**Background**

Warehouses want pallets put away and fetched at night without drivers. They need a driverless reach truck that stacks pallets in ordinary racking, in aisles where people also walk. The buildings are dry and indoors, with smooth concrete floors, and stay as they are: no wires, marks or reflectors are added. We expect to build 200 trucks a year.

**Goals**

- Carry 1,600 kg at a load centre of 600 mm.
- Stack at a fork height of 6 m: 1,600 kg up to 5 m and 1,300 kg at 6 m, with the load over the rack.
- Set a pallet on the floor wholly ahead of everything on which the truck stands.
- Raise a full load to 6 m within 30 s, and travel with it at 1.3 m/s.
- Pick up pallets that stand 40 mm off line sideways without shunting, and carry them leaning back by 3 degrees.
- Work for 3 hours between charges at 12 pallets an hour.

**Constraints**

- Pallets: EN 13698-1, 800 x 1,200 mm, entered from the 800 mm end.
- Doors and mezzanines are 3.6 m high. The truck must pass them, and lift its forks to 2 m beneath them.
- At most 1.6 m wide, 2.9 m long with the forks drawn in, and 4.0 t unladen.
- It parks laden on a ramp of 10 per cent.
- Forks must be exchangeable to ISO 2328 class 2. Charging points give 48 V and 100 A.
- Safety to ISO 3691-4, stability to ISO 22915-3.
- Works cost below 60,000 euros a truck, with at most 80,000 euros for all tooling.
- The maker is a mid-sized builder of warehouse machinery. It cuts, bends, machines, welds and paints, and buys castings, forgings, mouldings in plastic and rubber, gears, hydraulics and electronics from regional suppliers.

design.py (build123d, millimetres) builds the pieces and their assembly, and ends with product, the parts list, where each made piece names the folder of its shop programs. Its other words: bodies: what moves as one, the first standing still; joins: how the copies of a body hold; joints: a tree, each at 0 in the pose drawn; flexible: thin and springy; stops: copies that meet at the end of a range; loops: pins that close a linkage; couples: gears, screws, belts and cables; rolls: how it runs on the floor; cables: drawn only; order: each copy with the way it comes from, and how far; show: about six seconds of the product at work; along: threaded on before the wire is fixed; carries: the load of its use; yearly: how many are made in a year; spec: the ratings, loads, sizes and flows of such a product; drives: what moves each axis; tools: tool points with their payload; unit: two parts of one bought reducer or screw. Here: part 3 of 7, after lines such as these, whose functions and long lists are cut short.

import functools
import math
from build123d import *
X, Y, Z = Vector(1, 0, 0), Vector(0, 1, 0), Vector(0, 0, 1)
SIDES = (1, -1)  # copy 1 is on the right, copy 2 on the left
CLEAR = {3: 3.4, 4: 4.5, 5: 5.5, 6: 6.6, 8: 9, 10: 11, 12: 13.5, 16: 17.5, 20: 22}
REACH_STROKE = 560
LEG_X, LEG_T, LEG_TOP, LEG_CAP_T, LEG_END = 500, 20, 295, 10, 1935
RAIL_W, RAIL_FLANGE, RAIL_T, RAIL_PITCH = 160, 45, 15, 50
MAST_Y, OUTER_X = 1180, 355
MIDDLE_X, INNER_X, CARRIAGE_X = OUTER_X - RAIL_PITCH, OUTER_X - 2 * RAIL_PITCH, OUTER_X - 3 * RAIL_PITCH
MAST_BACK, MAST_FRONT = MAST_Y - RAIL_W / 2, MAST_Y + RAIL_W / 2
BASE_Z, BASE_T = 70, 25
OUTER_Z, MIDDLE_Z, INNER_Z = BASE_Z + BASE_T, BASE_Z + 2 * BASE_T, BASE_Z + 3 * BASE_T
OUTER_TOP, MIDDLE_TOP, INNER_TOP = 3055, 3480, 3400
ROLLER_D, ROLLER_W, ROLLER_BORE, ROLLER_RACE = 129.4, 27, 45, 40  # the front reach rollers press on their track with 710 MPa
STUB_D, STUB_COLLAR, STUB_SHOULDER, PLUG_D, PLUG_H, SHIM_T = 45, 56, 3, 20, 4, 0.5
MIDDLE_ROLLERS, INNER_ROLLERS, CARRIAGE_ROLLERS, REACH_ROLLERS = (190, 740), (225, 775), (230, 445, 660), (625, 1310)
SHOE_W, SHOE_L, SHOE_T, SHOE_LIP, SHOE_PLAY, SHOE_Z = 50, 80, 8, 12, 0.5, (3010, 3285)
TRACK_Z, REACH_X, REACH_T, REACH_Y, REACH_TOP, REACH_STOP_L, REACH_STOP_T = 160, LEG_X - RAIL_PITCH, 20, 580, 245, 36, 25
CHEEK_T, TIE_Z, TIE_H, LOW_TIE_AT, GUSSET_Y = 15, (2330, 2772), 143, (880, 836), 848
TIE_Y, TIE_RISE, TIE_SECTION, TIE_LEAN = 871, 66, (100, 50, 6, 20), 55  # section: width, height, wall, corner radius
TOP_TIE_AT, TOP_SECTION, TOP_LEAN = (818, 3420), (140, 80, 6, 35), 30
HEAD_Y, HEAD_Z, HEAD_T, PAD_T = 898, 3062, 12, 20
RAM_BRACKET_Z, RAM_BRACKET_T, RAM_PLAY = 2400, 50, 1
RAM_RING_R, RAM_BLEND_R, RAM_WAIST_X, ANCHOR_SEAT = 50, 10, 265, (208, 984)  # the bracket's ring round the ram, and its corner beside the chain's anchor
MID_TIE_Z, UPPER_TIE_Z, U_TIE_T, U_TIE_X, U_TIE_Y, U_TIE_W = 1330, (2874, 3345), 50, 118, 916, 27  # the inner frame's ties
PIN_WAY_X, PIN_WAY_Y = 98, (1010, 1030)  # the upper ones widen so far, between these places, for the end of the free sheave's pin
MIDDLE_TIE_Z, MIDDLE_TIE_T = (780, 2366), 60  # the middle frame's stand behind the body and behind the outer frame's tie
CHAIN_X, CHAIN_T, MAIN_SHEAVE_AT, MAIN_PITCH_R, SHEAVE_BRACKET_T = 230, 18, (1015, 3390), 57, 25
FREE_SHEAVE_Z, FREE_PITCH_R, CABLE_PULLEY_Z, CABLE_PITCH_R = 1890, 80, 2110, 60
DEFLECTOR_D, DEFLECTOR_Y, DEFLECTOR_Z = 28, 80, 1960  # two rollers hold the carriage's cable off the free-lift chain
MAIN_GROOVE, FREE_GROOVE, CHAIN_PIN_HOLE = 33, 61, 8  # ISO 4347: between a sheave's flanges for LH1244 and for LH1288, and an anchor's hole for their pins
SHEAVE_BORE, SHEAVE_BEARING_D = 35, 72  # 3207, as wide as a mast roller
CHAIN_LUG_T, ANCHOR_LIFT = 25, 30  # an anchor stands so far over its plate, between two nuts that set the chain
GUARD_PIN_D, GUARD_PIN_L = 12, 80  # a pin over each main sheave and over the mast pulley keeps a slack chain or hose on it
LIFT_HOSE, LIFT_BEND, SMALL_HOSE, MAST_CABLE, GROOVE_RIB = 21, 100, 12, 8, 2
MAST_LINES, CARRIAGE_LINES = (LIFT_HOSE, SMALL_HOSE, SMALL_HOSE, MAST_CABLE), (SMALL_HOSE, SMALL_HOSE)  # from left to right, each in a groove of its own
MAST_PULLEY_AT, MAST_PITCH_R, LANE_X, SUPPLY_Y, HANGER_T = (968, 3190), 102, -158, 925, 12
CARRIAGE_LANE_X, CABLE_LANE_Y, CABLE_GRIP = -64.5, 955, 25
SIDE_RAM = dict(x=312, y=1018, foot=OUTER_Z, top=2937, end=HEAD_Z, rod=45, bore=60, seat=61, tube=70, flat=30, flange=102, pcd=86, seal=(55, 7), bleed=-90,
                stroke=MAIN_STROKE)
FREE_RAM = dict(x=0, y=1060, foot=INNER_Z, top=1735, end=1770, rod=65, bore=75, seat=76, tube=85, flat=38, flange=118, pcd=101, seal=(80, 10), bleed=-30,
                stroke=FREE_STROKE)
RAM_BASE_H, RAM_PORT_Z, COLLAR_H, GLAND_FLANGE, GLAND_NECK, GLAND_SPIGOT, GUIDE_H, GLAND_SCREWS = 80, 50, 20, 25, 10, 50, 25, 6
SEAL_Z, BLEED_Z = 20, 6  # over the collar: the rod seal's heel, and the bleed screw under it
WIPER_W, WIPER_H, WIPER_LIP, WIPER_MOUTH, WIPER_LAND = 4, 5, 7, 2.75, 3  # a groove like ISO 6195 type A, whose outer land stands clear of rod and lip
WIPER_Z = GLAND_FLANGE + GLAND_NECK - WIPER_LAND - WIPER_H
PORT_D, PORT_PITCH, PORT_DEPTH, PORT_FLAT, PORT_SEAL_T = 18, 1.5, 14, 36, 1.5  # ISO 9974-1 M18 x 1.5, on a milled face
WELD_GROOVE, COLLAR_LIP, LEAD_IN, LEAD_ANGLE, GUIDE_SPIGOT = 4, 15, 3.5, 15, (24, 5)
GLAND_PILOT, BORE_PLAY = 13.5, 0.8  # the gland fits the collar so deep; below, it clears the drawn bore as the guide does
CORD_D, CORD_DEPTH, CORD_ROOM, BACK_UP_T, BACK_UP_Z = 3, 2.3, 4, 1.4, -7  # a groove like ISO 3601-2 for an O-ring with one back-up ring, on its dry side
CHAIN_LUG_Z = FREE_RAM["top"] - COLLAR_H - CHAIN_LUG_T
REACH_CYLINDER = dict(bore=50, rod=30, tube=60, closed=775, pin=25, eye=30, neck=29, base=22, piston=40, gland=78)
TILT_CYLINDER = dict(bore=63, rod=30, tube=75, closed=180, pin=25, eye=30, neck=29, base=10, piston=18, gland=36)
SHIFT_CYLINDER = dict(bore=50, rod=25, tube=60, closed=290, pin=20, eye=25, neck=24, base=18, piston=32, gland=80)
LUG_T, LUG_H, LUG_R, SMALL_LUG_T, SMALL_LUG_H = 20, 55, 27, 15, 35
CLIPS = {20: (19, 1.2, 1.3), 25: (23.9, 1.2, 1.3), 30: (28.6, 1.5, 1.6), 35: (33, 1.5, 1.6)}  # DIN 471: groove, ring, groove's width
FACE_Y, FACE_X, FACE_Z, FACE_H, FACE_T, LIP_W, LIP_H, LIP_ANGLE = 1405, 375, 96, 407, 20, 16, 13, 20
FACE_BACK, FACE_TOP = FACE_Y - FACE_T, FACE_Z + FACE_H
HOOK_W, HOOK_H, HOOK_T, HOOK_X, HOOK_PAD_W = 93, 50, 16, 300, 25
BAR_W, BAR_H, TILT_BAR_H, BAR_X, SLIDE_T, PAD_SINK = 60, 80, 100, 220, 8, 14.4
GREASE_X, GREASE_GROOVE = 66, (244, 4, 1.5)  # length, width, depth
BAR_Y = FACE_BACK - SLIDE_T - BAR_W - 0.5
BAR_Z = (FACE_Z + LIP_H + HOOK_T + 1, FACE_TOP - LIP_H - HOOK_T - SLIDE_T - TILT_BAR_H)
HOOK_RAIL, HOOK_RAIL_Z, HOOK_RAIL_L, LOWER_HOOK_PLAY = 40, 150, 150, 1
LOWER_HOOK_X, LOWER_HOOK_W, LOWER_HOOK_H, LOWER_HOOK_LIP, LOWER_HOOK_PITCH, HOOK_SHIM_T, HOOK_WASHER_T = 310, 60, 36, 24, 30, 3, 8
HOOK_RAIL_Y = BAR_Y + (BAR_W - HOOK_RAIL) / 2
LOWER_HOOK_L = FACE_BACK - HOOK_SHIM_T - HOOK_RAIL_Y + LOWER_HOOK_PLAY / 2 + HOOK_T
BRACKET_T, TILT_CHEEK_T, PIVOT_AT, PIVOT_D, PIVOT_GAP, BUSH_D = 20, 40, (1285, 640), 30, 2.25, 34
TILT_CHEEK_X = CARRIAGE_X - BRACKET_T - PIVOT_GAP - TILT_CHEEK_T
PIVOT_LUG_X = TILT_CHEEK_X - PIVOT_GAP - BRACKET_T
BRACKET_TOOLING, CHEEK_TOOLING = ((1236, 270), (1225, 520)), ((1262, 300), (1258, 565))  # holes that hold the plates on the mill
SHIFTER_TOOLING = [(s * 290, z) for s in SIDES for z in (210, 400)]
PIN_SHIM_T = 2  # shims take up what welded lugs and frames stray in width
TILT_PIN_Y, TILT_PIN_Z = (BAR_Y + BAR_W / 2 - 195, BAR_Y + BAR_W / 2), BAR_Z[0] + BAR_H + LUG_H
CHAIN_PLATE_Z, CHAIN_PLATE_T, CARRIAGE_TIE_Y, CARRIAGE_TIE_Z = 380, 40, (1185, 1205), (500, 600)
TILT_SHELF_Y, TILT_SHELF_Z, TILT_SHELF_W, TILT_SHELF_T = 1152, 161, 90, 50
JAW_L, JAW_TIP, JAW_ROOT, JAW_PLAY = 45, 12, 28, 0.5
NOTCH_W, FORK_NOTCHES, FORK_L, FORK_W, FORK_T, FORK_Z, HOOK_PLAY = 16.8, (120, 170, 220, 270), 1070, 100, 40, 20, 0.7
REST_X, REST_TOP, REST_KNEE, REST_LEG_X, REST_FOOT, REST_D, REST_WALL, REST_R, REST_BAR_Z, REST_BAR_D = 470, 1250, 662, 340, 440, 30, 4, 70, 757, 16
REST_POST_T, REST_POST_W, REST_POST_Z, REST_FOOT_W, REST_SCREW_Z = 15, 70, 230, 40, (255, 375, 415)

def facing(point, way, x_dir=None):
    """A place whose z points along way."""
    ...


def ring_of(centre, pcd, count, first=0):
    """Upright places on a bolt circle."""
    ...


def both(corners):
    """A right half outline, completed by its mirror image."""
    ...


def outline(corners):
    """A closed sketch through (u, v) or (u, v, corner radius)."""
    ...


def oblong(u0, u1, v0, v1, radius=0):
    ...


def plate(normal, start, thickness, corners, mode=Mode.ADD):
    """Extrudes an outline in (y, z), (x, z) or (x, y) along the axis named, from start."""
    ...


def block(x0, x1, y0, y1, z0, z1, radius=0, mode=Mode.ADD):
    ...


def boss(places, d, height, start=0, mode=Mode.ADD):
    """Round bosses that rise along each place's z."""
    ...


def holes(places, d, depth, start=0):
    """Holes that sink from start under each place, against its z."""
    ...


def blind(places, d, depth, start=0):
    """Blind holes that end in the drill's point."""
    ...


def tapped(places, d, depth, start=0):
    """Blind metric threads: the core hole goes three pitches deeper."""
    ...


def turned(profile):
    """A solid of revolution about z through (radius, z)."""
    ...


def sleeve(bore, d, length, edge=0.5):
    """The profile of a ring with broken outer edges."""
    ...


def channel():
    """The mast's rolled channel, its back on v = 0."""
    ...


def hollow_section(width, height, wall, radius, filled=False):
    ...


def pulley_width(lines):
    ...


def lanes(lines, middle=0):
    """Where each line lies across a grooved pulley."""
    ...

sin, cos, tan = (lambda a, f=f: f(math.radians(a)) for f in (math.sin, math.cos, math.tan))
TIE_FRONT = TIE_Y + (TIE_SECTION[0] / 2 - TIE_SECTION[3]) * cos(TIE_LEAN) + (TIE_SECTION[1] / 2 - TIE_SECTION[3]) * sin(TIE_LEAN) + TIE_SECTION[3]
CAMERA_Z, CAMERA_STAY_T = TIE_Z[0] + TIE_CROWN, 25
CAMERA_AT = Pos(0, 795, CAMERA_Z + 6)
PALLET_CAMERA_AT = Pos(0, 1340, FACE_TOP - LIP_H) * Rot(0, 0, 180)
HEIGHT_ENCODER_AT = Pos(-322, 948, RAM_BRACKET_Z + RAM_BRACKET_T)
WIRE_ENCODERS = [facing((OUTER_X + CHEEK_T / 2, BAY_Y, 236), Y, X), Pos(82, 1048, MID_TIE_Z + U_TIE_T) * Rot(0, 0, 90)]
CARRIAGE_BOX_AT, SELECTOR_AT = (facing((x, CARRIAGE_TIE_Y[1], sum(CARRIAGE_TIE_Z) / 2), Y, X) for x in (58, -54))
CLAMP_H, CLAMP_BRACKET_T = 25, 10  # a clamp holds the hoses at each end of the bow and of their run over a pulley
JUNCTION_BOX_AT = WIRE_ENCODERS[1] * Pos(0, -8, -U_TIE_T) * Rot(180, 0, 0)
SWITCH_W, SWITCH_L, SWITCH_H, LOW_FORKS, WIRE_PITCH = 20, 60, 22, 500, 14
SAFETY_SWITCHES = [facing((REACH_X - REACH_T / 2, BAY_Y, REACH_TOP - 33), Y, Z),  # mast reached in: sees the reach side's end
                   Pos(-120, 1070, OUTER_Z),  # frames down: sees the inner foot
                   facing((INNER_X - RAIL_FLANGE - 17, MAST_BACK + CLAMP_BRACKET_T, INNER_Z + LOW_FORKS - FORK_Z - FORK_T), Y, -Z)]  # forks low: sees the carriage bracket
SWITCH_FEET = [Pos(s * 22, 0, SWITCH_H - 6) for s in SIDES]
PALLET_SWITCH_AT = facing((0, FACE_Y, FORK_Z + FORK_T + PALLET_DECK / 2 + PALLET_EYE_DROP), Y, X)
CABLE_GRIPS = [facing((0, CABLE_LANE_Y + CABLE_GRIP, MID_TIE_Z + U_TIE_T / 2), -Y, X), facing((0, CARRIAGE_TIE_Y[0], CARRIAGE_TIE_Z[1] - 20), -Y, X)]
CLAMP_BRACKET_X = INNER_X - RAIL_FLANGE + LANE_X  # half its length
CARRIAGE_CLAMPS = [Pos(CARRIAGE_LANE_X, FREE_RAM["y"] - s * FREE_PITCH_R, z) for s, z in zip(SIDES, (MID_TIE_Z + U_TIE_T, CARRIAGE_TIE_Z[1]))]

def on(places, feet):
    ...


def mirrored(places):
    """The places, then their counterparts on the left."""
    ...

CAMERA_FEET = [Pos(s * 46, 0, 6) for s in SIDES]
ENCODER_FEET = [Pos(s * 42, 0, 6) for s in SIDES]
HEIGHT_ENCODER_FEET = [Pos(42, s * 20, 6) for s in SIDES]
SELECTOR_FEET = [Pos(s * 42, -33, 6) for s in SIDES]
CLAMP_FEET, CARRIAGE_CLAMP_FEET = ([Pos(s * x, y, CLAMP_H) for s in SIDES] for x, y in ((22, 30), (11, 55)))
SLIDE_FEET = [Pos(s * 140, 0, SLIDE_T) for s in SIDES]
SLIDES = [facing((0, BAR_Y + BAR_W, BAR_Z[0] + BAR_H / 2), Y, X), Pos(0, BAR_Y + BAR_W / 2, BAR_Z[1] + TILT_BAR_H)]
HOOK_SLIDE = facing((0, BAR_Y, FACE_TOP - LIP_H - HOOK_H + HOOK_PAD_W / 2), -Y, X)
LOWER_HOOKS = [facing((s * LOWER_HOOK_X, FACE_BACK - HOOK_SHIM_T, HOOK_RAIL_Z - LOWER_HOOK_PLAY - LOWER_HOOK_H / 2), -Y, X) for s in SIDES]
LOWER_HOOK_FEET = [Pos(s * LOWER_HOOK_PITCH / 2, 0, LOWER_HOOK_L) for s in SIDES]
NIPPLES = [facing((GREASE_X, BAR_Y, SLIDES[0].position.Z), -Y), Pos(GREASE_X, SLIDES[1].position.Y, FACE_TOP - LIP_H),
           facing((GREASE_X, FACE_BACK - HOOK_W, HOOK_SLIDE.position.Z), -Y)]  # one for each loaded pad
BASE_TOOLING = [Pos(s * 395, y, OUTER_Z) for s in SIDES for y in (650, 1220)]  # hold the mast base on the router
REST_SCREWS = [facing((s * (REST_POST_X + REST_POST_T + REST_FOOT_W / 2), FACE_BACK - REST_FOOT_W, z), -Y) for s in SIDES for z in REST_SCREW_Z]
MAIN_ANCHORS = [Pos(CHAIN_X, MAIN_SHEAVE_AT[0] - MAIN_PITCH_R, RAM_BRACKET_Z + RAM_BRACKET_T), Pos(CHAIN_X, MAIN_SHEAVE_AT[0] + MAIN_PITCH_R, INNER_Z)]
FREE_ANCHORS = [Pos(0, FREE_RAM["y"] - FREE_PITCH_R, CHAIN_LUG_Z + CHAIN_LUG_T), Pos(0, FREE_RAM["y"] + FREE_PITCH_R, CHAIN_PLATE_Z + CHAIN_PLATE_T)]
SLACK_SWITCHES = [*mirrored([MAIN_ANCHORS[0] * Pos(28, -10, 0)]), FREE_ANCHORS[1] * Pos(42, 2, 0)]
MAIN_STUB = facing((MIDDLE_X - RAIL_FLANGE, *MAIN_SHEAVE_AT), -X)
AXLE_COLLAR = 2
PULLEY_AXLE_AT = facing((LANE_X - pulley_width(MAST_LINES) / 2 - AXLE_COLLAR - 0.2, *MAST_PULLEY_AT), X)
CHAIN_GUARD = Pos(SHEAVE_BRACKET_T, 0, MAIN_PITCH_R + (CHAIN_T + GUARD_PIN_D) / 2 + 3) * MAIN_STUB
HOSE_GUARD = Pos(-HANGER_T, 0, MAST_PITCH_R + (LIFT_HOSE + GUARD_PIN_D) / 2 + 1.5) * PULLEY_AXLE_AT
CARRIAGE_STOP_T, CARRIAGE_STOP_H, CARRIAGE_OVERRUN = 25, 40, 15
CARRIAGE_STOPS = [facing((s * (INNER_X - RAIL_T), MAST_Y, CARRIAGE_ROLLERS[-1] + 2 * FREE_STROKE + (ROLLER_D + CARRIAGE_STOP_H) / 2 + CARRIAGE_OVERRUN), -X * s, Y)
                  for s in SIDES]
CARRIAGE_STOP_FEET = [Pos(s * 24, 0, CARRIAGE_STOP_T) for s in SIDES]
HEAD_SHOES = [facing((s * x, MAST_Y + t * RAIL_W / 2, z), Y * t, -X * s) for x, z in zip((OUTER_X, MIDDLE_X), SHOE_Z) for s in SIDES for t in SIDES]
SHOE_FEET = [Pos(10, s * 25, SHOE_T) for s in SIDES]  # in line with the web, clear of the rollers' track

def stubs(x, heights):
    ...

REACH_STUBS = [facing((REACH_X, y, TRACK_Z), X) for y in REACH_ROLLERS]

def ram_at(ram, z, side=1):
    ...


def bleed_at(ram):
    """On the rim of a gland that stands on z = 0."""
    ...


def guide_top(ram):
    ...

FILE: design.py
# ======== Mast frames: three weldments

def upright(x, foot, top, rollers=(), shoes=()):
    with BuildPart() as rail:
        extrude(Plane((x, MAST_Y, foot), x_dir=Y, z_dir=Z) * channel(), top - foot, dir=Z)
        if rollers:
            holes(stubs(x, rollers), STUB_D, RAIL_T)
        if shoes:
            tapped(on(shoes, SHOE_FEET), 6, 12, SHOE_T)
    return rail.part


def make_outer_upright():
    return upright(OUTER_X, OUTER_Z, OUTER_TOP, shoes=HEAD_SHOES[:2])


def make_middle_upright():
    return upright(MIDDLE_X, MIDDLE_Z, MIDDLE_TOP, MIDDLE_ROLLERS, HEAD_SHOES[4:6])


def make_inner_upright():
    with BuildPart() as rail:
        add(upright(INNER_X, INNER_Z, INNER_TOP, INNER_ROLLERS))
        holes(on(CARRIAGE_STOPS[:1], CARRIAGE_STOP_FEET), 12, RAIL_T, CARRIAGE_STOP_T)
    return rail.part


def make_head_shoe():  # its lip lies on a flange's toe and bears on the next frame's greased web; it is milled to the gap as measured
    with BuildPart() as shoe:
        face = RAIL_PITCH - SHOE_PLAY
        plate("y", -SHOE_L / 2, SHOE_L, [(face - SHOE_W, 0), (RAIL_FLANGE, 0), (RAIL_FLANGE, -SHOE_LIP), (face, -SHOE_LIP), (face, SHOE_T), (face - SHOE_W, SHOE_T)])
        with Locations(*SHOE_FEET):
            CounterSinkHole(CLEAR[6] / 2, PAD_SINK / 2, counter_sink_angle=90)
    return shoe.part


def make_carriage_stop():  # meets the top roller if the forks are pushed up past their lift
    with BuildPart() as stop:
        block(-45, 45, -CARRIAGE_STOP_H / 2, CARRIAGE_STOP_H / 2, 0, CARRIAGE_STOP_T)
        holes(CARRIAGE_STOP_FEET, CLEAR[12], CARRIAGE_STOP_T)
    return stop.part


def make_mast_base():
    with BuildPart() as base:
        half = REACH_X - REACH_T
        block(-half, half, REACH_Y + 20, MAST_FRONT + 10, BASE_Z, OUTER_Z)
        block(60 - half, half - 60, REACH_Y + 110, 830, BASE_Z, OUTER_Z, 30, Mode.SUBTRACT)
        holes([ram_at(SIDE_RAM, OUTER_Z, s) for s in SIDES], CLEAR[16], BASE_T)
        holes(mirrored(MAIN_ANCHORS[1:]), 40, BASE_T, INNER_Z - OUTER_Z)  # for the anchors' studs and a socket
        holes(on(SAFETY_SWITCHES[1:2], SWITCH_FEET), 6, BASE_T, SWITCH_H - 6)
        holes(BASE_TOOLING, CLEAR[6], BASE_T)
    return base.part


def make_reach_side():
    with BuildPart() as side:
        plate("x", REACH_X - REACH_T, REACH_T, oblong(REACH_Y, REACH_ROLLERS[1] + STUB_D, BASE_Z, REACH_TOP, 4))
        holes(REACH_STUBS, STUB_D, REACH_T)
    return side.part


def make_reach_dog():  # stands out over the track, toward the reach stop
    with BuildPart() as dog:
        front = LEG_END - REACH_STOP_L - REACH_STROKE - 4
        block(REACH_X - REACH_T, LEG_X - 10, front - 60, front, REACH_TOP, REACH_TOP + REACH_T)
    return dog.part


def make_mast_gusset():
    with BuildPart() as gusset:
        plate("x", OUTER_X, CHEEK_T, [(GUSSET_Y, OUTER_Z), (MAST_FRONT - 10, OUTER_Z), (MAST_FRONT - 10, 920, 20), (GUSSET_Y, 920, 20)])
        plate("x", OUTER_X, CHEEK_T, oblong(900, 1050, 300, 700, 50), Mode.SUBTRACT)
    return gusset.part


def make_tie_cheek():
    with BuildPart() as cheek:
        plate("x", OUTER_X, CHEEK_T, [(812, 0, 22), (1236, 0, 60), (1284, TIE_H / 2, 70), (1236, TIE_H, 60), (890, TIE_H, 60), (828, 60, 60)])
    return cheek.part


def make_tie_beam():
    with BuildPart() as beam:
        plate("x", -OUTER_X, 2 * OUTER_X, hollow_section(*TIE_SECTION))
    return beam.part


def make_top_beam():
    with BuildPart() as beam:
        plate("x", -OUTER_X, 2 * OUTER_X, hollow_section(*TOP_SECTION))
    return beam.part


def make_ram_bracket():  # holds the side ram and the main chain's dead end; welded from above and below to upright, tie cheek and tie beam
    with BuildPart() as bracket:
        x, y, toe = SIDE_RAM["x"], SIDE_RAM["y"], OUTER_X - RAIL_FLANGE
        with BuildSketch(Plane.XY.offset(RAM_BRACKET_Z)) as plan:
            with Locations((x, y)):
                Circle(RAM_RING_R)
            split(bisect_by=Plane.YZ.offset(x), keep=Keep.BOTTOM)
            add(outline([(OUTER_X, TIE_FRONT), (OUTER_X, MAST_BACK), (toe, MAST_BACK), (toe, y), (RAM_WAIST_X, y), (RAM_WAIST_X, ANCHOR_SEAT[1], 12),
                         (*ANCHOR_SEAT, 12), (ANCHOR_SEAT[0], TIE_FRONT)]))
            fillet([plan.vertices().sort_by_distance(at)[0] for at in ((toe, y + RAM_RING_R, 0), (RAM_WAIST_X, y, 0))], RAM_BLEND_R)
        extrude(amount=RAM_BRACKET_T)
        holes([ram_at(SIDE_RAM, RAM_BRACKET_Z + RAM_BRACKET_T)], SIDE_RAM["tube"] + RAM_PLAY, RAM_BRACKET_T)
        holes(MAIN_ANCHORS[:1], CLEAR[16], RAM_BRACKET_T)
        holes(mirrored([HEIGHT_ENCODER_AT])[1:], 25, RAM_BRACKET_T)  # for the mast's loom
        right, left = over(RAM_BRACKET_Z, RAM_BRACKET_T)  # the left copy lies the other way up
        tapped([right * SLACK_SWITCHES[0], left * SLACK_SWITCHES[1]], 8, 14)
        tapped(on([left * HEIGHT_ENCODER_AT], HEIGHT_ENCODER_FEET), 6, 13, 6)
    return bracket.part


GUARD_Y, GUARD_T, LOW_GUARD, HIGH_GUARD = 1030, 6, (900, RAM_BRACKET_Z), (RAM_BRACKET_Z + RAM_BRACKET_T, TIE_Z[1] + TIE_H - 10)


def guard(foot, top):
    with BuildPart() as strip:
        block(OUTER_X - GUARD_T, OUTER_X, GUARD_Y, MAST_BACK, foot, top)
    return strip.part


def make_low_ram_guard():
    return guard(*LOW_GUARD)


def make_high_ram_guard():
    return guard(*HIGH_GUARD)


def make_camera_bracket():
    with BuildPart() as bracket:
        plate("z", CAMERA_Z, 6, both([(58, 765, 8), (58, 825, 8), (30, 860), (30, 905, 5)]))
        holes(on([CAMERA_AT], CAMERA_FEET), 5, 6, 6)
    return bracket.part


def make_camera_stay():
    with BuildPart() as stay:
        beam = Pos(TIE_Y, TIE_Z[0] + TIE_RISE) * Rot(0, 0, TIE_LEAN)
        low, high = (tuple((beam * Pos(u, TIE_SECTION[1] / 2)).position)[:2] for u in (-10, 28))
        plate("x", -CAMERA_STAY_T / 2, CAMERA_STAY_T, [low, high, (high[0], CAMERA_Z), (785, CAMERA_Z), (785, CAMERA_Z - 12, 8), (low[0] - 14, low[1], 8)])
    return stay.part


def make_middle_foot():
    with BuildPart() as foot:
        block(-MIDDLE_X, MIDDLE_X, MAST_BACK, MAST_FRONT + 8, OUTER_Z, MIDDLE_Z)
    return foot.part


def make_middle_tie():  # runs between the two falls of the chains and hoses, and behind the central ram
    with BuildPart() as tie:
        toe = MIDDLE_X - RAIL_FLANGE
        plate("z", 0, MIDDLE_TIE_T, both([(90, U_TIE_Y, 20), (179, 1005, 20), (MIDDLE_X - 2, 1005), (MIDDLE_X - 2, MAST_BACK), (toe, MAST_BACK), (toe, 1084), (254, 1076),
                                          (254, 1048, 24), (182, 1048, 20), (78, U_TIE_Y + U_TIE_W, 20)]))
        holes([ram_at(SIDE_RAM, MIDDLE_TIE_T, s) for s in SIDES], SIDE_RAM["flange"] + 8, MIDDLE_TIE_T)
    return tie.part


def make_top_cheek():
    with BuildPart() as cheek:
        plate("x", OUTER_X, CHEEK_T, [(735, 3300, 30), (1226, 3312, 80), (1282, 3406, 100), (1226, 3496, 80), (838, 3504, 90), (722, 3385, 70)])
    return cheek.part

def make_head_plate():
    with BuildPart() as head:
        plate("x", OUTER_X - HEAD_T, HEAD_T, [(HEAD_Y, HEAD_Z, 45), (MAST_FRONT, HEAD_Z), (MAST_FRONT, MIDDLE_TOP), (HEAD_Y, MIDDLE_TOP)])
    return head.part


def make_ram_pad():
    with BuildPart() as pad:
        x = OUTER_X - HEAD_T
        plate("z", HEAD_Z, PAD_T, [(x, 978), (x, MAST_FRONT - 10), (MIDDLE_X, MAST_FRONT - 10), (MIDDLE_X, MAST_BACK), (268, MAST_BACK), (268, 978, 20)])
        holes([ram_at(SIDE_RAM, HEAD_Z + PAD_T)], CLEAR[16], PAD_T)
    return pad.part


def make_head_rib():
    with BuildPart() as rib:
        block(MIDDLE_X, OUTER_X - HEAD_T, MAST_BACK + 10, MAST_FRONT - 10, MIDDLE_TOP - 30, MIDDLE_TOP - 10)
    return rib.part


def coped(x, thickness):
    """Notches a plate for the top beam."""
    plate("x", x, thickness, Pos(*TOP_TIE_AT) * Rot(0, 0, TOP_LEAN) * hollow_section(*TOP_SECTION, filled=True), Mode.SUBTRACT)


def make_sheave_bracket():
    with BuildPart() as bracket:
        x = MAIN_STUB.position.X
        plate("x", x, SHEAVE_BRACKET_T, [(TOP_TIE_AT[0] + 45, 3385), (950, 3335), (MAST_BACK, 3335), (MAST_BACK, MIDDLE_TOP), (TOP_TIE_AT[0] + 45, MIDDLE_TOP)])
        coped(x, SHEAVE_BRACKET_T)
        holes([MAIN_STUB], STUB_D, SHEAVE_BRACKET_T)
        boss([CHAIN_GUARD], GUARD_PIN_D + 0.2, SHEAVE_BRACKET_T, mode=Mode.SUBTRACT)
    return bracket.part


def make_pulley_hanger():
    with BuildPart() as hanger:
        x, (y, z) = HOSE_GUARD.position.X, MAST_PULLEY_AT
        plate("x", x, HANGER_T, [(800, 3400), (872, 3440), (900, 3350, 30), (y + 22, 3322, 12), (y + 28, z - 28, 25), (y - 22, z - 28, 25), (800, 3340, 30)])
        coped(x, HANGER_T)
        holes([PULLEY_AXLE_AT], PULLEY_BORE, HANGER_T)
        boss([HOSE_GUARD], GUARD_PIN_D + 0.2, HANGER_T, mode=Mode.SUBTRACT)
    return hanger.part


def make_guard_pin():
    with BuildPart() as pin:
        boss([Pos()], GUARD_PIN_D, GUARD_PIN_L)
    return pin.part


def make_inner_foot():
    with BuildPart() as foot:
        plate("z", MIDDLE_Z, BASE_T, both([(70, 1003, 20), (150, 1052, 20), (250, 1052, 22), (250, 1088), (INNER_X + 2, 1096), (INNER_X + 2, MAST_FRONT + 8)]))
        holes([ram_at(FREE_RAM, INNER_Z), *mirrored(MAIN_ANCHORS[1:])], CLEAR[16], BASE_T)
    return foot.part


U_TIE_FRONT = MAST_BACK + 12
U_TIE_ARM = [(U_TIE_X, U_TIE_FRONT - U_TIE_W, 8), (INNER_X - 5, U_TIE_FRONT - U_TIE_W), (INNER_X - 5, MAST_BACK), (INNER_X - RAIL_FLANGE - 1.5, MAST_BACK),
             (INNER_X - RAIL_FLANGE - 1.5, U_TIE_FRONT)]  # in front of pulley and sheave, to the inner upright's rear flange


def make_inner_mid_tie():
    with BuildPart() as tie:
        back = CABLE_LANE_Y + CABLE_GRIP
        plate("z", MID_TIE_Z, U_TIE_T, both([(16, back), (32, back + 12), (U_TIE_X, back + 12, 15), *U_TIE_ARM, (60, U_TIE_FRONT), (30, FREE_RAM["y"] + 59)]))
        holes([ram_at(FREE_RAM, MID_TIE_Z + U_TIE_T)], FREE_RAM["tube"] + 2 * RAM_PLAY, U_TIE_T)
        tapped(on(CARRIAGE_CLAMPS[:1], CARRIAGE_CLAMP_FEET), 6, 13, CLAMP_H)
        tapped(on([WIRE_ENCODERS[1], JUNCTION_BOX_AT], ENCODER_FEET), 6, 13, 6)
        tapped(CABLE_GRIPS[:1], 6, 13)
    return tie.part


def make_inner_upper_tie():  # the central ram's head passes through it
    with BuildPart() as tie:
        pin_way = [(PIN_WAY_X, U_TIE_FRONT, 20), (PIN_WAY_X, PIN_WAY_Y[1], 30), (U_TIE_X - U_TIE_W, PIN_WAY_Y[0], 30)]
        plate("z", 0, U_TIE_T, both([(U_TIE_X, U_TIE_Y, 35), *U_TIE_ARM, *pin_way, (U_TIE_X - U_TIE_W, U_TIE_Y + U_TIE_W, 15)]))
    return tie.part


def make_clamp_bracket():
    with BuildPart() as bracket:
        block(-CLAMP_BRACKET_X, CLAMP_BRACKET_X, 13, 43, -CLAMP_BRACKET_T, 0)
        holes(CLAMP_FEET, 6, CLAMP_BRACKET_T, CLAMP_H)
    return bracket.part


STUB_L = STUB_SHOULDER + ROLLER_W
STUB_SHANK = [(0, 1 - RAIL_T), (STUB_D / 2 - 5.1, 1 - RAIL_T), (STUB_D / 2 - 0.1, 6 - RAIL_T), (STUB_D / 2 - 0.1, 0), (STUB_COLLAR / 2, 0)]  # bevelled, and welded from behind
ROLLER_STUB = [*STUB_SHANK, (STUB_COLLAR / 2, STUB_SHOULDER), (ROLLER_BORE / 2, STUB_SHOULDER), (ROLLER_BORE / 2, STUB_L - 0.7), (ROLLER_BORE / 2 - 0.7, STUB_L),
               (PLUG_D / 2, STUB_L), (PLUG_D / 2, STUB_L - 18), (0, STUB_L - 18)]
THRUST_PLUG = [(0, -15), (PLUG_D / 2 - 0.8, -15), (PLUG_D / 2 + 0.03, -13.5), (PLUG_D / 2 + 0.03, 0), (26, 0), (26, PLUG_H - 1), (25, PLUG_H), (0, PLUG_H)]


def make_roller_stub():
    return turned(ROLLER_STUB)


def make_thrust_plug():  # takes the side load on the channel's web, which shuts it in; a shim under it sets the play
    return turned(THRUST_PLUG)


def rim(top, width, *grooves):
    """The outside of a sheave, from z = 0 to width. A groove: its middle, its width, the radius of its tread."""
    treads = [p for z, w, r in grooves for p in ((top, z - w / 2), (r, z - w / 2), (r, z + w / 2), (top, z + w / 2))]
    return [(top - 0.5, 0), (top, 0.5), *treads, (top, width - 0.5), (top - 0.5, width)]


def hose_rim(pitch_r, top, lines):
    width = pulley_width(lines)
    return rim(top, width, *((z, d + 1, pitch_r - d / 2) for z, d in zip(lanes(lines, width / 2), lines)))


SEAT_R, SHEAVE_W, FREE_SHEAVE_W, PULLEY_W, PULLEY_BORE = SHEAVE_BEARING_D / 2 - 0.015, 38, 70, 44, 20
MAST_PULLEY_W, HOSE_PULLEY_W = pulley_width(MAST_LINES), pulley_width(CARRIAGE_LINES)
SHEAVE_GAP = MAIN_STUB.position.X - CHAIN_X - SHEAVE_W / 2  # between sheave and bracket
SHEAVE_SHOULDER, CAP_SPIGOT, CAP_T, PULLEY_HUB = SHEAVE_GAP + 5, 6, 4.5, MAST_PULLEY_W - 10
CAP_Z, PULLEY_SEAT, SHEAVE_DEPTH = SHEAVE_SHOULDER + ROLLER_W, AXLE_COLLAR + PULLEY_HUB + 0.4, SHEAVE_W + SHEAVE_GAP - SHEAVE_SHOULDER
MAIN_SHEAVE = [(SEAT_R + 0.5, 0), *rim(MAIN_PITCH_R + CHAIN_T / 2, SHEAVE_W, (SHEAVE_W / 2, MAIN_GROOVE, MAIN_PITCH_R - CHAIN_T / 2)), (31, SHEAVE_W), (31, SHEAVE_DEPTH),
               (SEAT_R, SHEAVE_DEPTH), (SEAT_R, 0.5)]
FREE_SHEAVE = [(SEAT_R + 0.5, 0), *rim(FREE_PITCH_R + 3, FREE_SHEAVE_W, (FREE_SHEAVE_W / 2, FREE_GROOVE, FREE_PITCH_R - CHAIN_T / 2)), (SEAT_R + 0.5, FREE_SHEAVE_W),
               (SEAT_R, FREE_SHEAVE_W - 0.5), (SEAT_R, FREE_SHEAVE_W - ROLLER_W - 2), (31, FREE_SHEAVE_W - ROLLER_W - 2), (31, ROLLER_W + 2), (SEAT_R, ROLLER_W + 2),
               (SEAT_R, 0.5)]
CABLE_PULLEY = [(PULLEY_BORE / 2 + 0.1, 0), *rim(CABLE_PITCH_R + 6, PULLEY_W, (PULLEY_W / 2, MAST_CABLE + 1, CABLE_PITCH_R - MAST_CABLE / 2)),
                (PULLEY_BORE / 2 + 0.1, PULLEY_W)]
HOSE_PULLEY = [(SHEAVE_BORE / 2 + 0.1, 0), *hose_rim(FREE_PITCH_R, FREE_PITCH_R + 13, CARRIAGE_LINES), (SHEAVE_BORE / 2 + 0.1, HOSE_PULLEY_W)]
MAST_PULLEY = [(PULLEY_BORE / 2, 0), *hose_rim(MAST_PITCH_R, MAST_PITCH_R + 8, MAST_LINES), (20, MAST_PULLEY_W), (20, PULLEY_HUB), (PULLEY_BORE / 2, PULLEY_HUB)]
SHEAVE_SPACER = sleeve(SHEAVE_BORE + 0.5, 45, 4.8)
SHEAVE_STUB_L = CAP_Z - CAP_SPIGOT - 0.5
SHEAVE_STUB = [*((r, z and z + RAIL_T - SHEAVE_BRACKET_T) for r, z in STUB_SHANK), (STUB_COLLAR / 2, SHEAVE_GAP), (23, SHEAVE_SHOULDER),
               (SHEAVE_BORE / 2, SHEAVE_SHOULDER), (SHEAVE_BORE / 2, SHEAVE_STUB_L - 0.7), (SHEAVE_BORE / 2 - 0.7, SHEAVE_STUB_L), (0, SHEAVE_STUB_L)]
SHEAVE_CAP = [(CLEAR[8] / 2, -CAP_SPIGOT), (SHEAVE_BORE / 2 - 0.55, -CAP_SPIGOT), (SHEAVE_BORE / 2 - 0.05, 0.5 - CAP_SPIGOT), (SHEAVE_BORE / 2 - 0.05, 0), (23, 0),
              (23, CAP_T - 0.5), (22.5, CAP_T), (CLEAR[8] / 2, CAP_T)]
JOURNAL_R = PULLEY_BORE / 2 - 0.1
PULLEY_AXLE = [(0, -HANGER_T), (JOURNAL_R - 3, -HANGER_T), (JOURNAL_R, 3 - HANGER_T), (JOURNAL_R, 0), (16, 0), (16, AXLE_COLLAR), (JOURNAL_R, AXLE_COLLAR),
               (JOURNAL_R, PULLEY_SEAT - 0.5), (JOURNAL_R - 0.5, PULLEY_SEAT), (0, PULLEY_SEAT)]


def make_sheave_stub():
    with BuildPart() as stub:
        add(turned(SHEAVE_STUB))
        tapped([Pos(0, 0, SHEAVE_STUB_L)], 8, 17)
    return stub.part


def make_sheave_cap():  # clamps the inner ring of a main sheave's bearing
    return turned(SHEAVE_CAP)


def make_pulley_axle():
    with BuildPart() as axle:
        add(turned(PULLEY_AXLE))
        tapped([Pos(0, 0, PULLEY_SEAT)], 8, 19)
    return axle.part


def make_main_sheave():  # for LH1244 leaf chain; its shoulder lies between bearing and bracket, so it can't walk off
    return turned(MAIN_SHEAVE)


def make_free_sheave():  # for LH1288 leaf chain
    return turned(FREE_SHEAVE)


def make_hose_pulley():  # beside the free sheave, on its pin
    return turned(HOSE_PULLEY)


def make_cable_pulley():
    return turned(CABLE_PULLEY)


def make_mast_pulley():  # for the hoses and the cable that go on to the inner frame
    return turned(MAST_PULLEY)


def make_sheave_spacer():
    return turned(SHEAVE_SPACER)


PIN_HEAD_H, PIN_FLAT = 4, 0.5  # the flat stands so far outside the shank


def pin_profile(d, span):
    """A headed pin through span and its shim, with a DIN 471 groove behind them; z = 0 is under the head."""
    (groove, _, width), span = CLIPS[d], span + PIN_SHIM_T
    r, end = d / 2 - 0.025 * (d != SHEAVE_BORE), -span - width - 3.2
    return [(0, end), (r - 1, end), (r, end + 1), (r, -span - width - 0.2), (groove / 2, -span - width - 0.2), (groove / 2, -span - 0.2), (r, -span - 0.2),
            (r, 0), (d / 2 + 3, 0), (d / 2 + 3, PIN_HEAD_H - 0.5), (d / 2 + 2.5, PIN_HEAD_H), (0, PIN_HEAD_H)]


HEAD_GAP, HEAD_CHEEK_T = 76, 10
PINS = {"Cylinder pin": (REACH_CYLINDER["pin"], REACH_CYLINDER["eye"] + 1 + 2 * LUG_T), "Small pin": (SHIFT_CYLINDER["pin"], SHIFT_CYLINDER["eye"] + 1 + 2 * SMALL_LUG_T),
        "Pivot pin": (PIVOT_D, CARRIAGE_X - PIVOT_LUG_X), "Sheave pin": (SHEAVE_BORE, HEAD_GAP + 2 * HEAD_CHEEK_T + HOSE_PULLEY_W + 0.8)}  # diameter, span


def headed_pin(d, span):
    """The flat on its head lies against a keeper, so that the eye turns on the pin, and not the pin in its lugs."""
    with BuildPart() as pin:
        add(turned(pin_profile(d, span)))
        block(d / 2 + PIN_FLAT, d, -d, d, 0, PIN_HEAD_H, mode=Mode.SUBTRACT)
    return pin.part


def make_pin_keeper():
    with BuildPart() as keeper:
        block(0, 8, -10, 10, 0, 5)
    return keeper.part


def make_cylinder_pin():
    return headed_pin(*PINS["Cylinder pin"])


def make_small_pin():
    return headed_pin(*PINS["Small pin"])


def make_pivot_pin():
    return headed_pin(*PINS["Pivot pin"])


def make_sheave_pin():
    return headed_pin(*PINS["Sheave pin"])


# ======== Lift rams, in two sizes

def base_profile(ram):
    """The bevel under the barrel takes the seam, which is dressed flush, so the ram passes through its bracket."""
    r, spigot = ram["tube"] / 2, ram["bore"] / 2 - 0.4
    return [(0, 0), (r - 1, 0), (r, 1), (r, RAM_BASE_H - 1.5 * WELD_GROOVE), (r - WELD_GROOVE, RAM_BASE_H), (spigot, RAM_BASE_H), (spigot, RAM_BASE_H + 7),
            (spigot - 1, RAM_BASE_H + 8), (0, RAM_BASE_H + 8)]


def gland_profile(ram):
    """z = 0 lies on the collar. Outside: the groove for O-ring and back-up ring. Inside: the open mouth, and grooves for wiper and rod seal."""
    bore, spigot, flange, top = ram["rod"] / 2 + 0.05, ram["seat"] / 2 - 0.05, ram["flange"] / 2, GLAND_FLANGE + GLAND_NECK
    neck, mouth, wiper = (ram["rod"] / 2 + more for more in (9, WIPER_MOUTH, WIPER_W))
    seal, length = ram["seal"][0] / 2, ram["seal"][1] + 1
    tail, root, wet, dry = (ram["bore"] - BORE_PLAY) / 2, ram["seat"] / 2 - CORD_DEPTH, BACK_UP_Z - CORD_ROOM, BACK_UP_Z + BACK_UP_T
    return [(bore, -GLAND_SPIGOT), (tail - 1, -GLAND_SPIGOT), (tail, 2 - GLAND_SPIGOT), (tail, -COLLAR_LIP), (spigot, -GLAND_PILOT),
            (spigot, wet), (root, wet), (root, dry), (spigot, dry),
            (spigot, 0), (flange, 0), (flange, GLAND_FLANGE - 0.5), (flange - 0.5, GLAND_FLANGE), (neck, GLAND_FLANGE), (neck, top - 1), (neck - 1, top),
            (mouth, top), (mouth, WIPER_Z + WIPER_H), (wiper, WIPER_Z + WIPER_H), (wiper, WIPER_Z), (bore, WIPER_Z), (bore, SEAL_Z), (seal, SEAL_Z),
            (seal, SEAL_Z - length), (bore, SEAL_Z - length)]


def collar_profile(ram, stock=0):
    """Its lip lies on the barrel's end and holds the gland's whole seat, so the O-ring crosses no seam; the lead-in opens wider than the ring stands in its groove,
    and its edges are polished round. stock: what is left in the lip for grinding."""
    r, lip = ram["seat"] / 2 - stock, COLLAR_H - COLLAR_LIP
    *outside, (bore, _) = sleeve(ram["tube"] + 0.4, ram["flange"], COLLAR_H)
    return [*outside, (ram["seat"] / 2 + LEAD_IN * tan(LEAD_ANGLE), COLLAR_H), (r, COLLAR_H - LEAD_IN - stock / tan(LEAD_ANGLE)), (r, lip), (bore, lip)]


def guide_profile(ram):
    """A spigot centres it in the rod."""
    r, top = GUIDE_SPIGOT[0] / 2 - 0.015, GUIDE_H + GUIDE_SPIGOT[1]
    return [*sleeve(CLEAR[16], ram["bore"] - BORE_PLAY, GUIDE_H, 1)[:-1], (r, GUIDE_H), (r, top - 0.5), (r - 0.5, top), (CLEAR[16] / 2, top)]


def barrel_length(ram):
    return ram["top"] - COLLAR_LIP - ram["foot"] - RAM_BASE_H


def rod_tip(ram):
    """The lead-in for seal and wiper."""
    r, top = ram["rod"] / 2, ram["end"] - guide_top(ram)
    return [(r, top - LEAD_IN / 2), (r - LEAD_IN / 2 * tan(LEAD_ANGLE), top)]


def port_at(ram):
    return facing((0, -ram["flat"], RAM_PORT_Z), -Y, X)


def ram_base(ram):
    with BuildPart() as base:
        add(turned(base_profile(ram)))
        tapped([Rot(180, 0, 0)], 16, 24)
        block(-ram["tube"], ram["tube"], -ram["tube"], -ram["flat"], RAM_PORT_Z - PORT_FLAT / 2, RAM_PORT_Z + PORT_FLAT / 2, mode=Mode.SUBTRACT)
        blind([port_at(ram)], PORT_D - PORT_PITCH, ram["flat"] + 8)
        holes([port_at(ram)], PORT_D, PORT_DEPTH)
        blind([Pos(0, 0, RAM_BASE_H + 8)], 13, RAM_BASE_H + 4 - RAM_PORT_Z)
    return base.part


def ram_barrel(ram):
    """Base and collar are welded on all round, and the seams are pressure-tested. At relief pressure the collar's fillet of 4 bears 135 MPa at most."""
    with BuildPart() as barrel:
        boss([Pos()], ram["tube"], barrel_length(ram))
        holes([Pos(0, 0, barrel_length(ram))], ram["bore"], barrel_length(ram))
    return barrel.part


def ram_collar(ram):
    with BuildPart() as collar:
        add(turned(collar_profile(ram)))
        holes(ring_of((0, 0, COLLAR_H), ram["pcd"], GLAND_SCREWS), 8, COLLAR_H)
    return collar.part


def ram_gland(ram):
    with BuildPart() as gland:
        add(turned(gland_profile(ram)))
        holes(ring_of((0, 0, GLAND_FLANGE), ram["pcd"], GLAND_SCREWS), CLEAR[8], GLAND_FLANGE)
        tapped([bleed_at(ram)], 6, 10)
        holes([bleed_at(ram)], 3, ram["flange"] / 2)  # lets the air out from under the seal
    return gland.part


def ram_rod(ram):
    with BuildPart() as rod:
        length = ram["end"] - guide_top(ram)
        add(turned([(0, 0), (ram["rod"] / 2, 0), *rod_tip(ram), (0, length)]))
        tapped([Pos(0, 0, length), Rot(180, 0, 0)], 16, 36)
        blind([Rot(180, 0, 0)], GUIDE_SPIGOT[0], GUIDE_SPIGOT[1] + 2)
    return rod.part


def ram_guide(ram):
    with BuildPart() as guide:
        add(turned(guide_profile(ram)))
        holes(ring_of((0, 0, GUIDE_H), ram["bore"] - 9, 6), 5, GUIDE_H)  # the oil passes here
    return guide.part


def make_side_ram_base():
    return ram_base(SIDE_RAM)


def make_side_ram_barrel():
    return ram_barrel(SIDE_RAM)


def make_side_ram_collar():
    return ram_collar(SIDE_RAM)


def make_side_ram_gland():
    return ram_gland(SIDE_RAM)


def make_side_ram_rod():
    return ram_rod(SIDE_RAM)


def make_side_ram_guide():
    return ram_guide(SIDE_RAM)


def make_free_ram_base():
    return ram_base(FREE_RAM)


def make_free_ram_barrel():
    return ram_barrel(FREE_RAM)


def make_free_ram_collar():
    return ram_collar(FREE_RAM)


def make_free_ram_gland():
    return ram_gland(FREE_RAM)


def make_free_ram_rod():
    return ram_rod(FREE_RAM)


def make_free_ram_guide():
    return ram_guide(FREE_RAM)


def make_chain_lug():  # for the chain's dead end; welded round the barrel above the guide's travel, before the seat is ground
    with BuildPart() as ear:
        plate("z", CHAIN_LUG_Z, CHAIN_LUG_T, both([(22, CABLE_LANE_Y + 6, 12), (58, FREE_RAM["y"] - 30, 50), (58, FREE_RAM["y"] + 58, 50)]))
        holes([ram_at(FREE_RAM, CHAIN_LUG_Z + CHAIN_LUG_T)], FREE_RAM["tube"] + 0.3, CHAIN_LUG_T)
        holes(FREE_ANCHORS[:1], CLEAR[20], CHAIN_LUG_T)
    return ear.part


HEAD_CAP_Z, PULLEY_GAP, PULLEY_LUG_T = 1990, 46, 5
DEFLECTOR, DEFLECTOR_SLEEVE = sleeve(CLEAR[16], DEFLECTOR_D, HEAD_GAP - 2), sleeve(CLEAR[8], CLEAR[16] - 0.3, HEAD_GAP)
DEFLECTOR_SCREWS = [facing((HEAD_GAP / 2 + HEAD_CHEEK_T, FREE_RAM["y"] - s * DEFLECTOR_Y, DEFLECTOR_Z), X) for s in SIDES]


def make_head_block():
    with BuildPart() as foot:
        block(-HEAD_GAP / 2, HEAD_GAP / 2, FREE_RAM["y"] - 42, FREE_RAM["y"] + 42, FREE_RAM["end"], FREE_RAM["end"] + PAD_T)
        holes([ram_at(FREE_RAM, FREE_RAM["end"] + PAD_T)], CLEAR[16], PAD_T)
    return foot.part


def make_head_cheek():
    with BuildPart() as cheek:
        corners = both([(50, FREE_RAM["end"]), (80, 1830, 60), (DEFLECTOR_Y + 13, DEFLECTOR_Z + 12, 14), (52, HEAD_CAP_Z)])
        plate("x", HEAD_GAP / 2, HEAD_CHEEK_T, [(FREE_RAM["y"] + c[0], *c[1:]) for c in corners])
        holes([facing((HEAD_GAP / 2 + HEAD_CHEEK_T, FREE_RAM["y"], FREE_SHEAVE_Z), X)], SHEAVE_BORE + 0.3, HEAD_CHEEK_T)
        holes(DEFLECTOR_SCREWS, CLEAR[8], HEAD_CHEEK_T)
    return cheek.part


def make_deflector():
    return turned(DEFLECTOR)


def make_deflector_sleeve():
    return turned(DEFLECTOR_SLEEVE)


def make_head_cap():  # ties the cheeks together, keeps chain and hoses in their grooves, and carries the cable pulley
    with BuildPart() as cap:
        half = HEAD_GAP / 2 + HEAD_CHEEK_T - 4
        block(CARRIAGE_LANE_X - HOSE_PULLEY_W / 2, half, FREE_RAM["y"] - 50, FREE_RAM["y"] + 50, HEAD_CAP_Z, HEAD_CAP_Z + HEAD_CHEEK_T, 4)
        holes([ram_at(FREE_RAM, HEAD_CAP_Z + HEAD_CHEEK_T)], 32, HEAD_CHEEK_T)  # the key reaches the rod's screw here
    return cap.part


def make_pulley_lug():
    with BuildPart() as ear:
        corners = both([(24, HEAD_CAP_Z + HEAD_CHEEK_T), (24, 2040, 20), (52, 2075, 30), (52, 2200, 22)])
        plate("x", PULLEY_GAP / 2, PULLEY_LUG_T, [(FREE_RAM["y"] + c[0], *c[1:]) for c in corners])
        holes([facing((PULLEY_GAP / 2 + PULLEY_LUG_T, FREE_RAM["y"], CABLE_PULLEY_Z), X)], PINS["Small pin"][0] + 0.3, PULLEY_LUG_T)
    return ear.part


# ======== Fork carriage, tilt frame and side shifter

def make_carriage_bracket():
    with BuildPart() as bracket:
        plate("x", CARRIAGE_X - BRACKET_T, BRACKET_T, [(1135, INNER_Z), (1262, INNER_Z), (1262, 520, 60), (1322, 600, 40), (1322, 720, 40), (1135, 720, 20)])
        holes(stubs(CARRIAGE_X, CARRIAGE_ROLLERS), STUB_D, BRACKET_T)
        holes([facing((CARRIAGE_X, *PIVOT_AT), X)], PIVOT_D, BRACKET_T)
        holes([facing((CARRIAGE_X, *at), X) for at in BRACKET_TOOLING], CLEAR[6], BRACKET_T)
    return bracket.part


def make_pivot_lug():  # with the bracket it makes a fork round the tilt cheek; both are bored in line after welding
    with BuildPart() as ear:
        (back, front), (foot, top) = CARRIAGE_TIE_Y, CARRIAGE_TIE_Z
        plate("x", PIVOT_LUG_X, BRACKET_T, [(front, foot), (1246, foot, 20), (1322, 600, 40), (1322, 678, 34), (1236, 678, 40), (back, top + 25), (back, top), (front, top)])
        holes([facing((PIVOT_LUG_X + BRACKET_T, *PIVOT_AT), X)], PIVOT_D, BRACKET_T)
    return ear.part


def make_chain_plate():
    with BuildPart() as shelf:
        half = CARRIAGE_X - BRACKET_T
        plate("z", CHAIN_PLATE_Z, CHAIN_PLATE_T, both([(60, 1123, 10), (110, 1155, 20), (half, 1155), (half, 1197)]))
        holes(FREE_ANCHORS[1:], CLEAR[20], CHAIN_PLATE_T)
        tapped(SLACK_SWITCHES[2:], 8, 16)
    return shelf.part


def make_tilt_shelf():
    with BuildPart() as shelf:
        block(BRACKET_T - CARRIAGE_X, CARRIAGE_X - BRACKET_T, TILT_SHELF_Y, TILT_SHELF_Y + TILT_SHELF_W, TILT_SHELF_Z, TILT_SHELF_Z + TILT_SHELF_T)
    return shelf.part


def jaws(back, foot, height, length=JAW_L):
    """Corners of two jaws round a bar, from the lower one's tip to the upper one's."""
    low, high, tip = foot - JAW_PLAY, foot + height + JAW_PLAY, back + length
    return [(tip, low - JAW_TIP, 5), (tip, low), (back, low), (back, high), (tip, high), (tip, high + JAW_TIP, 5)]


def make_shelf_lug():
    with BuildPart() as ear:
        y, top = TILT_PIN_Y[0], TILT_PIN_Z + LUG_R
        grip = jaws(TILT_SHELF_Y, TILT_SHELF_Z, TILT_SHELF_T, TILT_SHELF_W - 20)
        plate("x", -LUG_T / 2, LUG_T, [*grip, (y + LUG_R - 3, grip[-1][1], 10), (y + LUG_R - 3, top, 25), (y - LUG_R, top, 25), (y - LUG_R, grip[0][1], 20)])
        holes([facing((LUG_T / 2, y, TILT_PIN_Z), X)], TILT_CYLINDER["pin"] + 0.3, LUG_T)
    return ear.part


def make_thrust_lug():
    with BuildPart() as ear:
        y, top, back = TILT_PIN_Y[1], TILT_PIN_Z + LUG_R, BAR_Y - JAW_ROOT
        plate("x", -LUG_T / 2, LUG_T, [*jaws(BAR_Y, BAR_Z[0], BAR_H)[:-1], (y + LUG_R, TILT_PIN_Z - 20, 40), (y + LUG_R, top, 25), (y - LUG_R + 7, top, 25),
                                       (BAR_Y - 6, TILT_PIN_Z - 36, 30), (back, BAR_Z[0] + BAR_H, 20), (back, BAR_Z[0] - JAW_ROOT, 22)])
        holes([facing((LUG_T / 2, y, TILT_PIN_Z), X)], TILT_CYLINDER["pin"] + 0.3, LUG_T)
    return ear.part


def make_carriage_tie():
    with BuildPart() as tie:
        block(BRACKET_T - CARRIAGE_X, CARRIAGE_X - BRACKET_T, *CARRIAGE_TIE_Y, *CARRIAGE_TIE_Z)
        tapped(on(CARRIAGE_CLAMPS[1:], CARRIAGE_CLAMP_FEET), 6, 13, CLAMP_H)
        holes([*on([CARRIAGE_BOX_AT], ENCODER_FEET), *on([SELECTOR_AT], SELECTOR_FEET)], 6, CARRIAGE_TIE_Y[1] - CARRIAGE_TIE_Y[0], 6)
        holes(CABLE_GRIPS[1:], 6, CARRIAGE_TIE_Y[1] - CARRIAGE_TIE_Y[0])
    return tie.part


def make_tilt_cheek():  # the rated load gives 100 MPa in its neck, and 56 in its weld to the tilt bar
    with BuildPart() as cheek:
        behind, under = FACE_BACK - HOOK_W - 6, FACE_TOP - LIP_H - HOOK_H - 10
        plate("x", TILT_CHEEK_X, TILT_CHEEK_T, [*jaws(BAR_Y, BAR_Z[0], BAR_H), (1303, 295, 30), (1303, 348, 20), (BAR_Y, BAR_Z[1]), (BAR_Y, under),
                                                (behind, under, 16), (behind, 520, 60), (1322, 610, 60), (1322, 678, 34), (1246, 678, 34), (1210, 480, 100),
                                                (1210, 330, 100), (1276, 180, 60), (1276, BAR_Z[0] - JAW_ROOT, 22)])
        holes([facing((TILT_CHEEK_X + TILT_CHEEK_T, *PIVOT_AT), X)], BUSH_D, TILT_CHEEK_T)
        holes([facing((TILT_CHEEK_X + TILT_CHEEK_T, *at), X) for at in CHEEK_TOOLING], CLEAR[6], TILT_CHEEK_T)
    return cheek.part


def make_tilt_bar():  # the load hangs on the pad on its top, and pulls on the pad behind it
    with BuildPart() as bar:
        block(-BAR_X, BAR_X, BAR_Y, BAR_Y + BAR_W, BAR_Z[1], BAR_Z[1] + TILT_BAR_H)
        tapped(on([SLIDES[1], HOOK_SLIDE], SLIDE_FEET), 6, 12, SLIDE_T)
    return bar.part


def make_thrust_bar():  # the load leans on the pad on its front
    with BuildPart() as bar:
        block(-BAR_X, BAR_X, BAR_Y, BAR_Y + BAR_W, BAR_Z[0], BAR_Z[0] + BAR_H)
        tapped(on(SLIDES[:1], SLIDE_FEET), 6, 12, SLIDE_T)
        holes(NIPPLES[:1], 5, BAR_W)
        holes(NIPPLES[:1], 6, 10)
    return bar.part


def bronze_pad(width):
    with BuildPart() as pad:
        block(-BAR_X + 10, BAR_X - 10, -width / 2, width / 2, 0, SLIDE_T)
        with Locations(*SLIDE_FEET):
            CounterSinkHole(CLEAR[6] / 2, PAD_SINK / 2, counter_sink_angle=90)
        with BuildSketch(Plane.XY.offset(SLIDE_T)):
            SlotOverall(*GREASE_GROOVE[:2])
        extrude(amount=-GREASE_GROOVE[2], mode=Mode.SUBTRACT)
    return pad.part


def make_slide_pad():
    with BuildPart() as pad:
        add(bronze_pad(50))
        holes([Pos(GREASE_X, 0, SLIDE_T)], 3, SLIDE_T)  # grease from the thrust bar
    return pad.part


def make_hook_pad():
    return bronze_pad(HOOK_PAD_W)

def make_shifter_plate():
    with BuildPart() as face:
        plate("y", FACE_BACK, FACE_T, both([(FACE_X, FACE_Z, 10), (FACE_X, 365, 100), (REST_LEG_X + 18, FACE_TOP, 8)]))
        plate("y", FACE_BACK, FACE_T, oblong(-195, 195, 225, 395, 25), Mode.SUBTRACT)
        for s, z in zip(SIDES, (FACE_Z, FACE_TOP)):  # the lips
            plate("x", -FACE_X, 2 * FACE_X, [(FACE_Y - LIP_W, z), (FACE_BACK, z), (FACE_BACK, z + s * (FACE_T - LIP_W) / tan(LIP_ANGLE))], Mode.SUBTRACT)
        for x in (s * notch for s in SIDES for notch in FORK_NOTCHES):  # for the forks' lock screws
            plate("y", FACE_BACK, FACE_T, oblong(x - NOTCH_W / 2, x + NOTCH_W / 2, FACE_TOP - 12, FACE_TOP + 5, 2), Mode.SUBTRACT)
        holes(REST_SCREWS, 12, FACE_T, REST_FOOT_W)
        holes(on(LOWER_HOOKS, LOWER_HOOK_FEET), 12, FACE_T, LOWER_HOOK_L + HOOK_SHIM_T)
        holes([facing((x, FACE_BACK, z), -Y) for x, z in SHIFTER_TOOLING], CLEAR[6], FACE_T)
        tapped(on([PALLET_SWITCH_AT], ENCODER_FEET), 6, 12, 6)
    return face.part


def make_shifter_hook():
    with BuildPart() as hook:
        y, z = FACE_BACK - HOOK_W, FACE_TOP - LIP_H
        plate("x", -HOOK_X, 2 * HOOK_X, [(y, z), (FACE_BACK, z), (FACE_BACK, z - HOOK_T), (y + HOOK_T, z - HOOK_T), (y + HOOK_T, z - HOOK_H), (y, z - HOOK_H)])
        holes(on([PALLET_CAMERA_AT], CAMERA_FEET), 5, HOOK_T, 6)
        holes(NIPPLES[1:], 6, HOOK_T)
    return hook.part


def make_hook_rail():
    with BuildPart() as rail:
        block(BAR_X, BAR_X + HOOK_RAIL_L, HOOK_RAIL_Y, HOOK_RAIL_Y + HOOK_RAIL, HOOK_RAIL_Z, HOOK_RAIL_Z + HOOK_RAIL)
    return rail.part
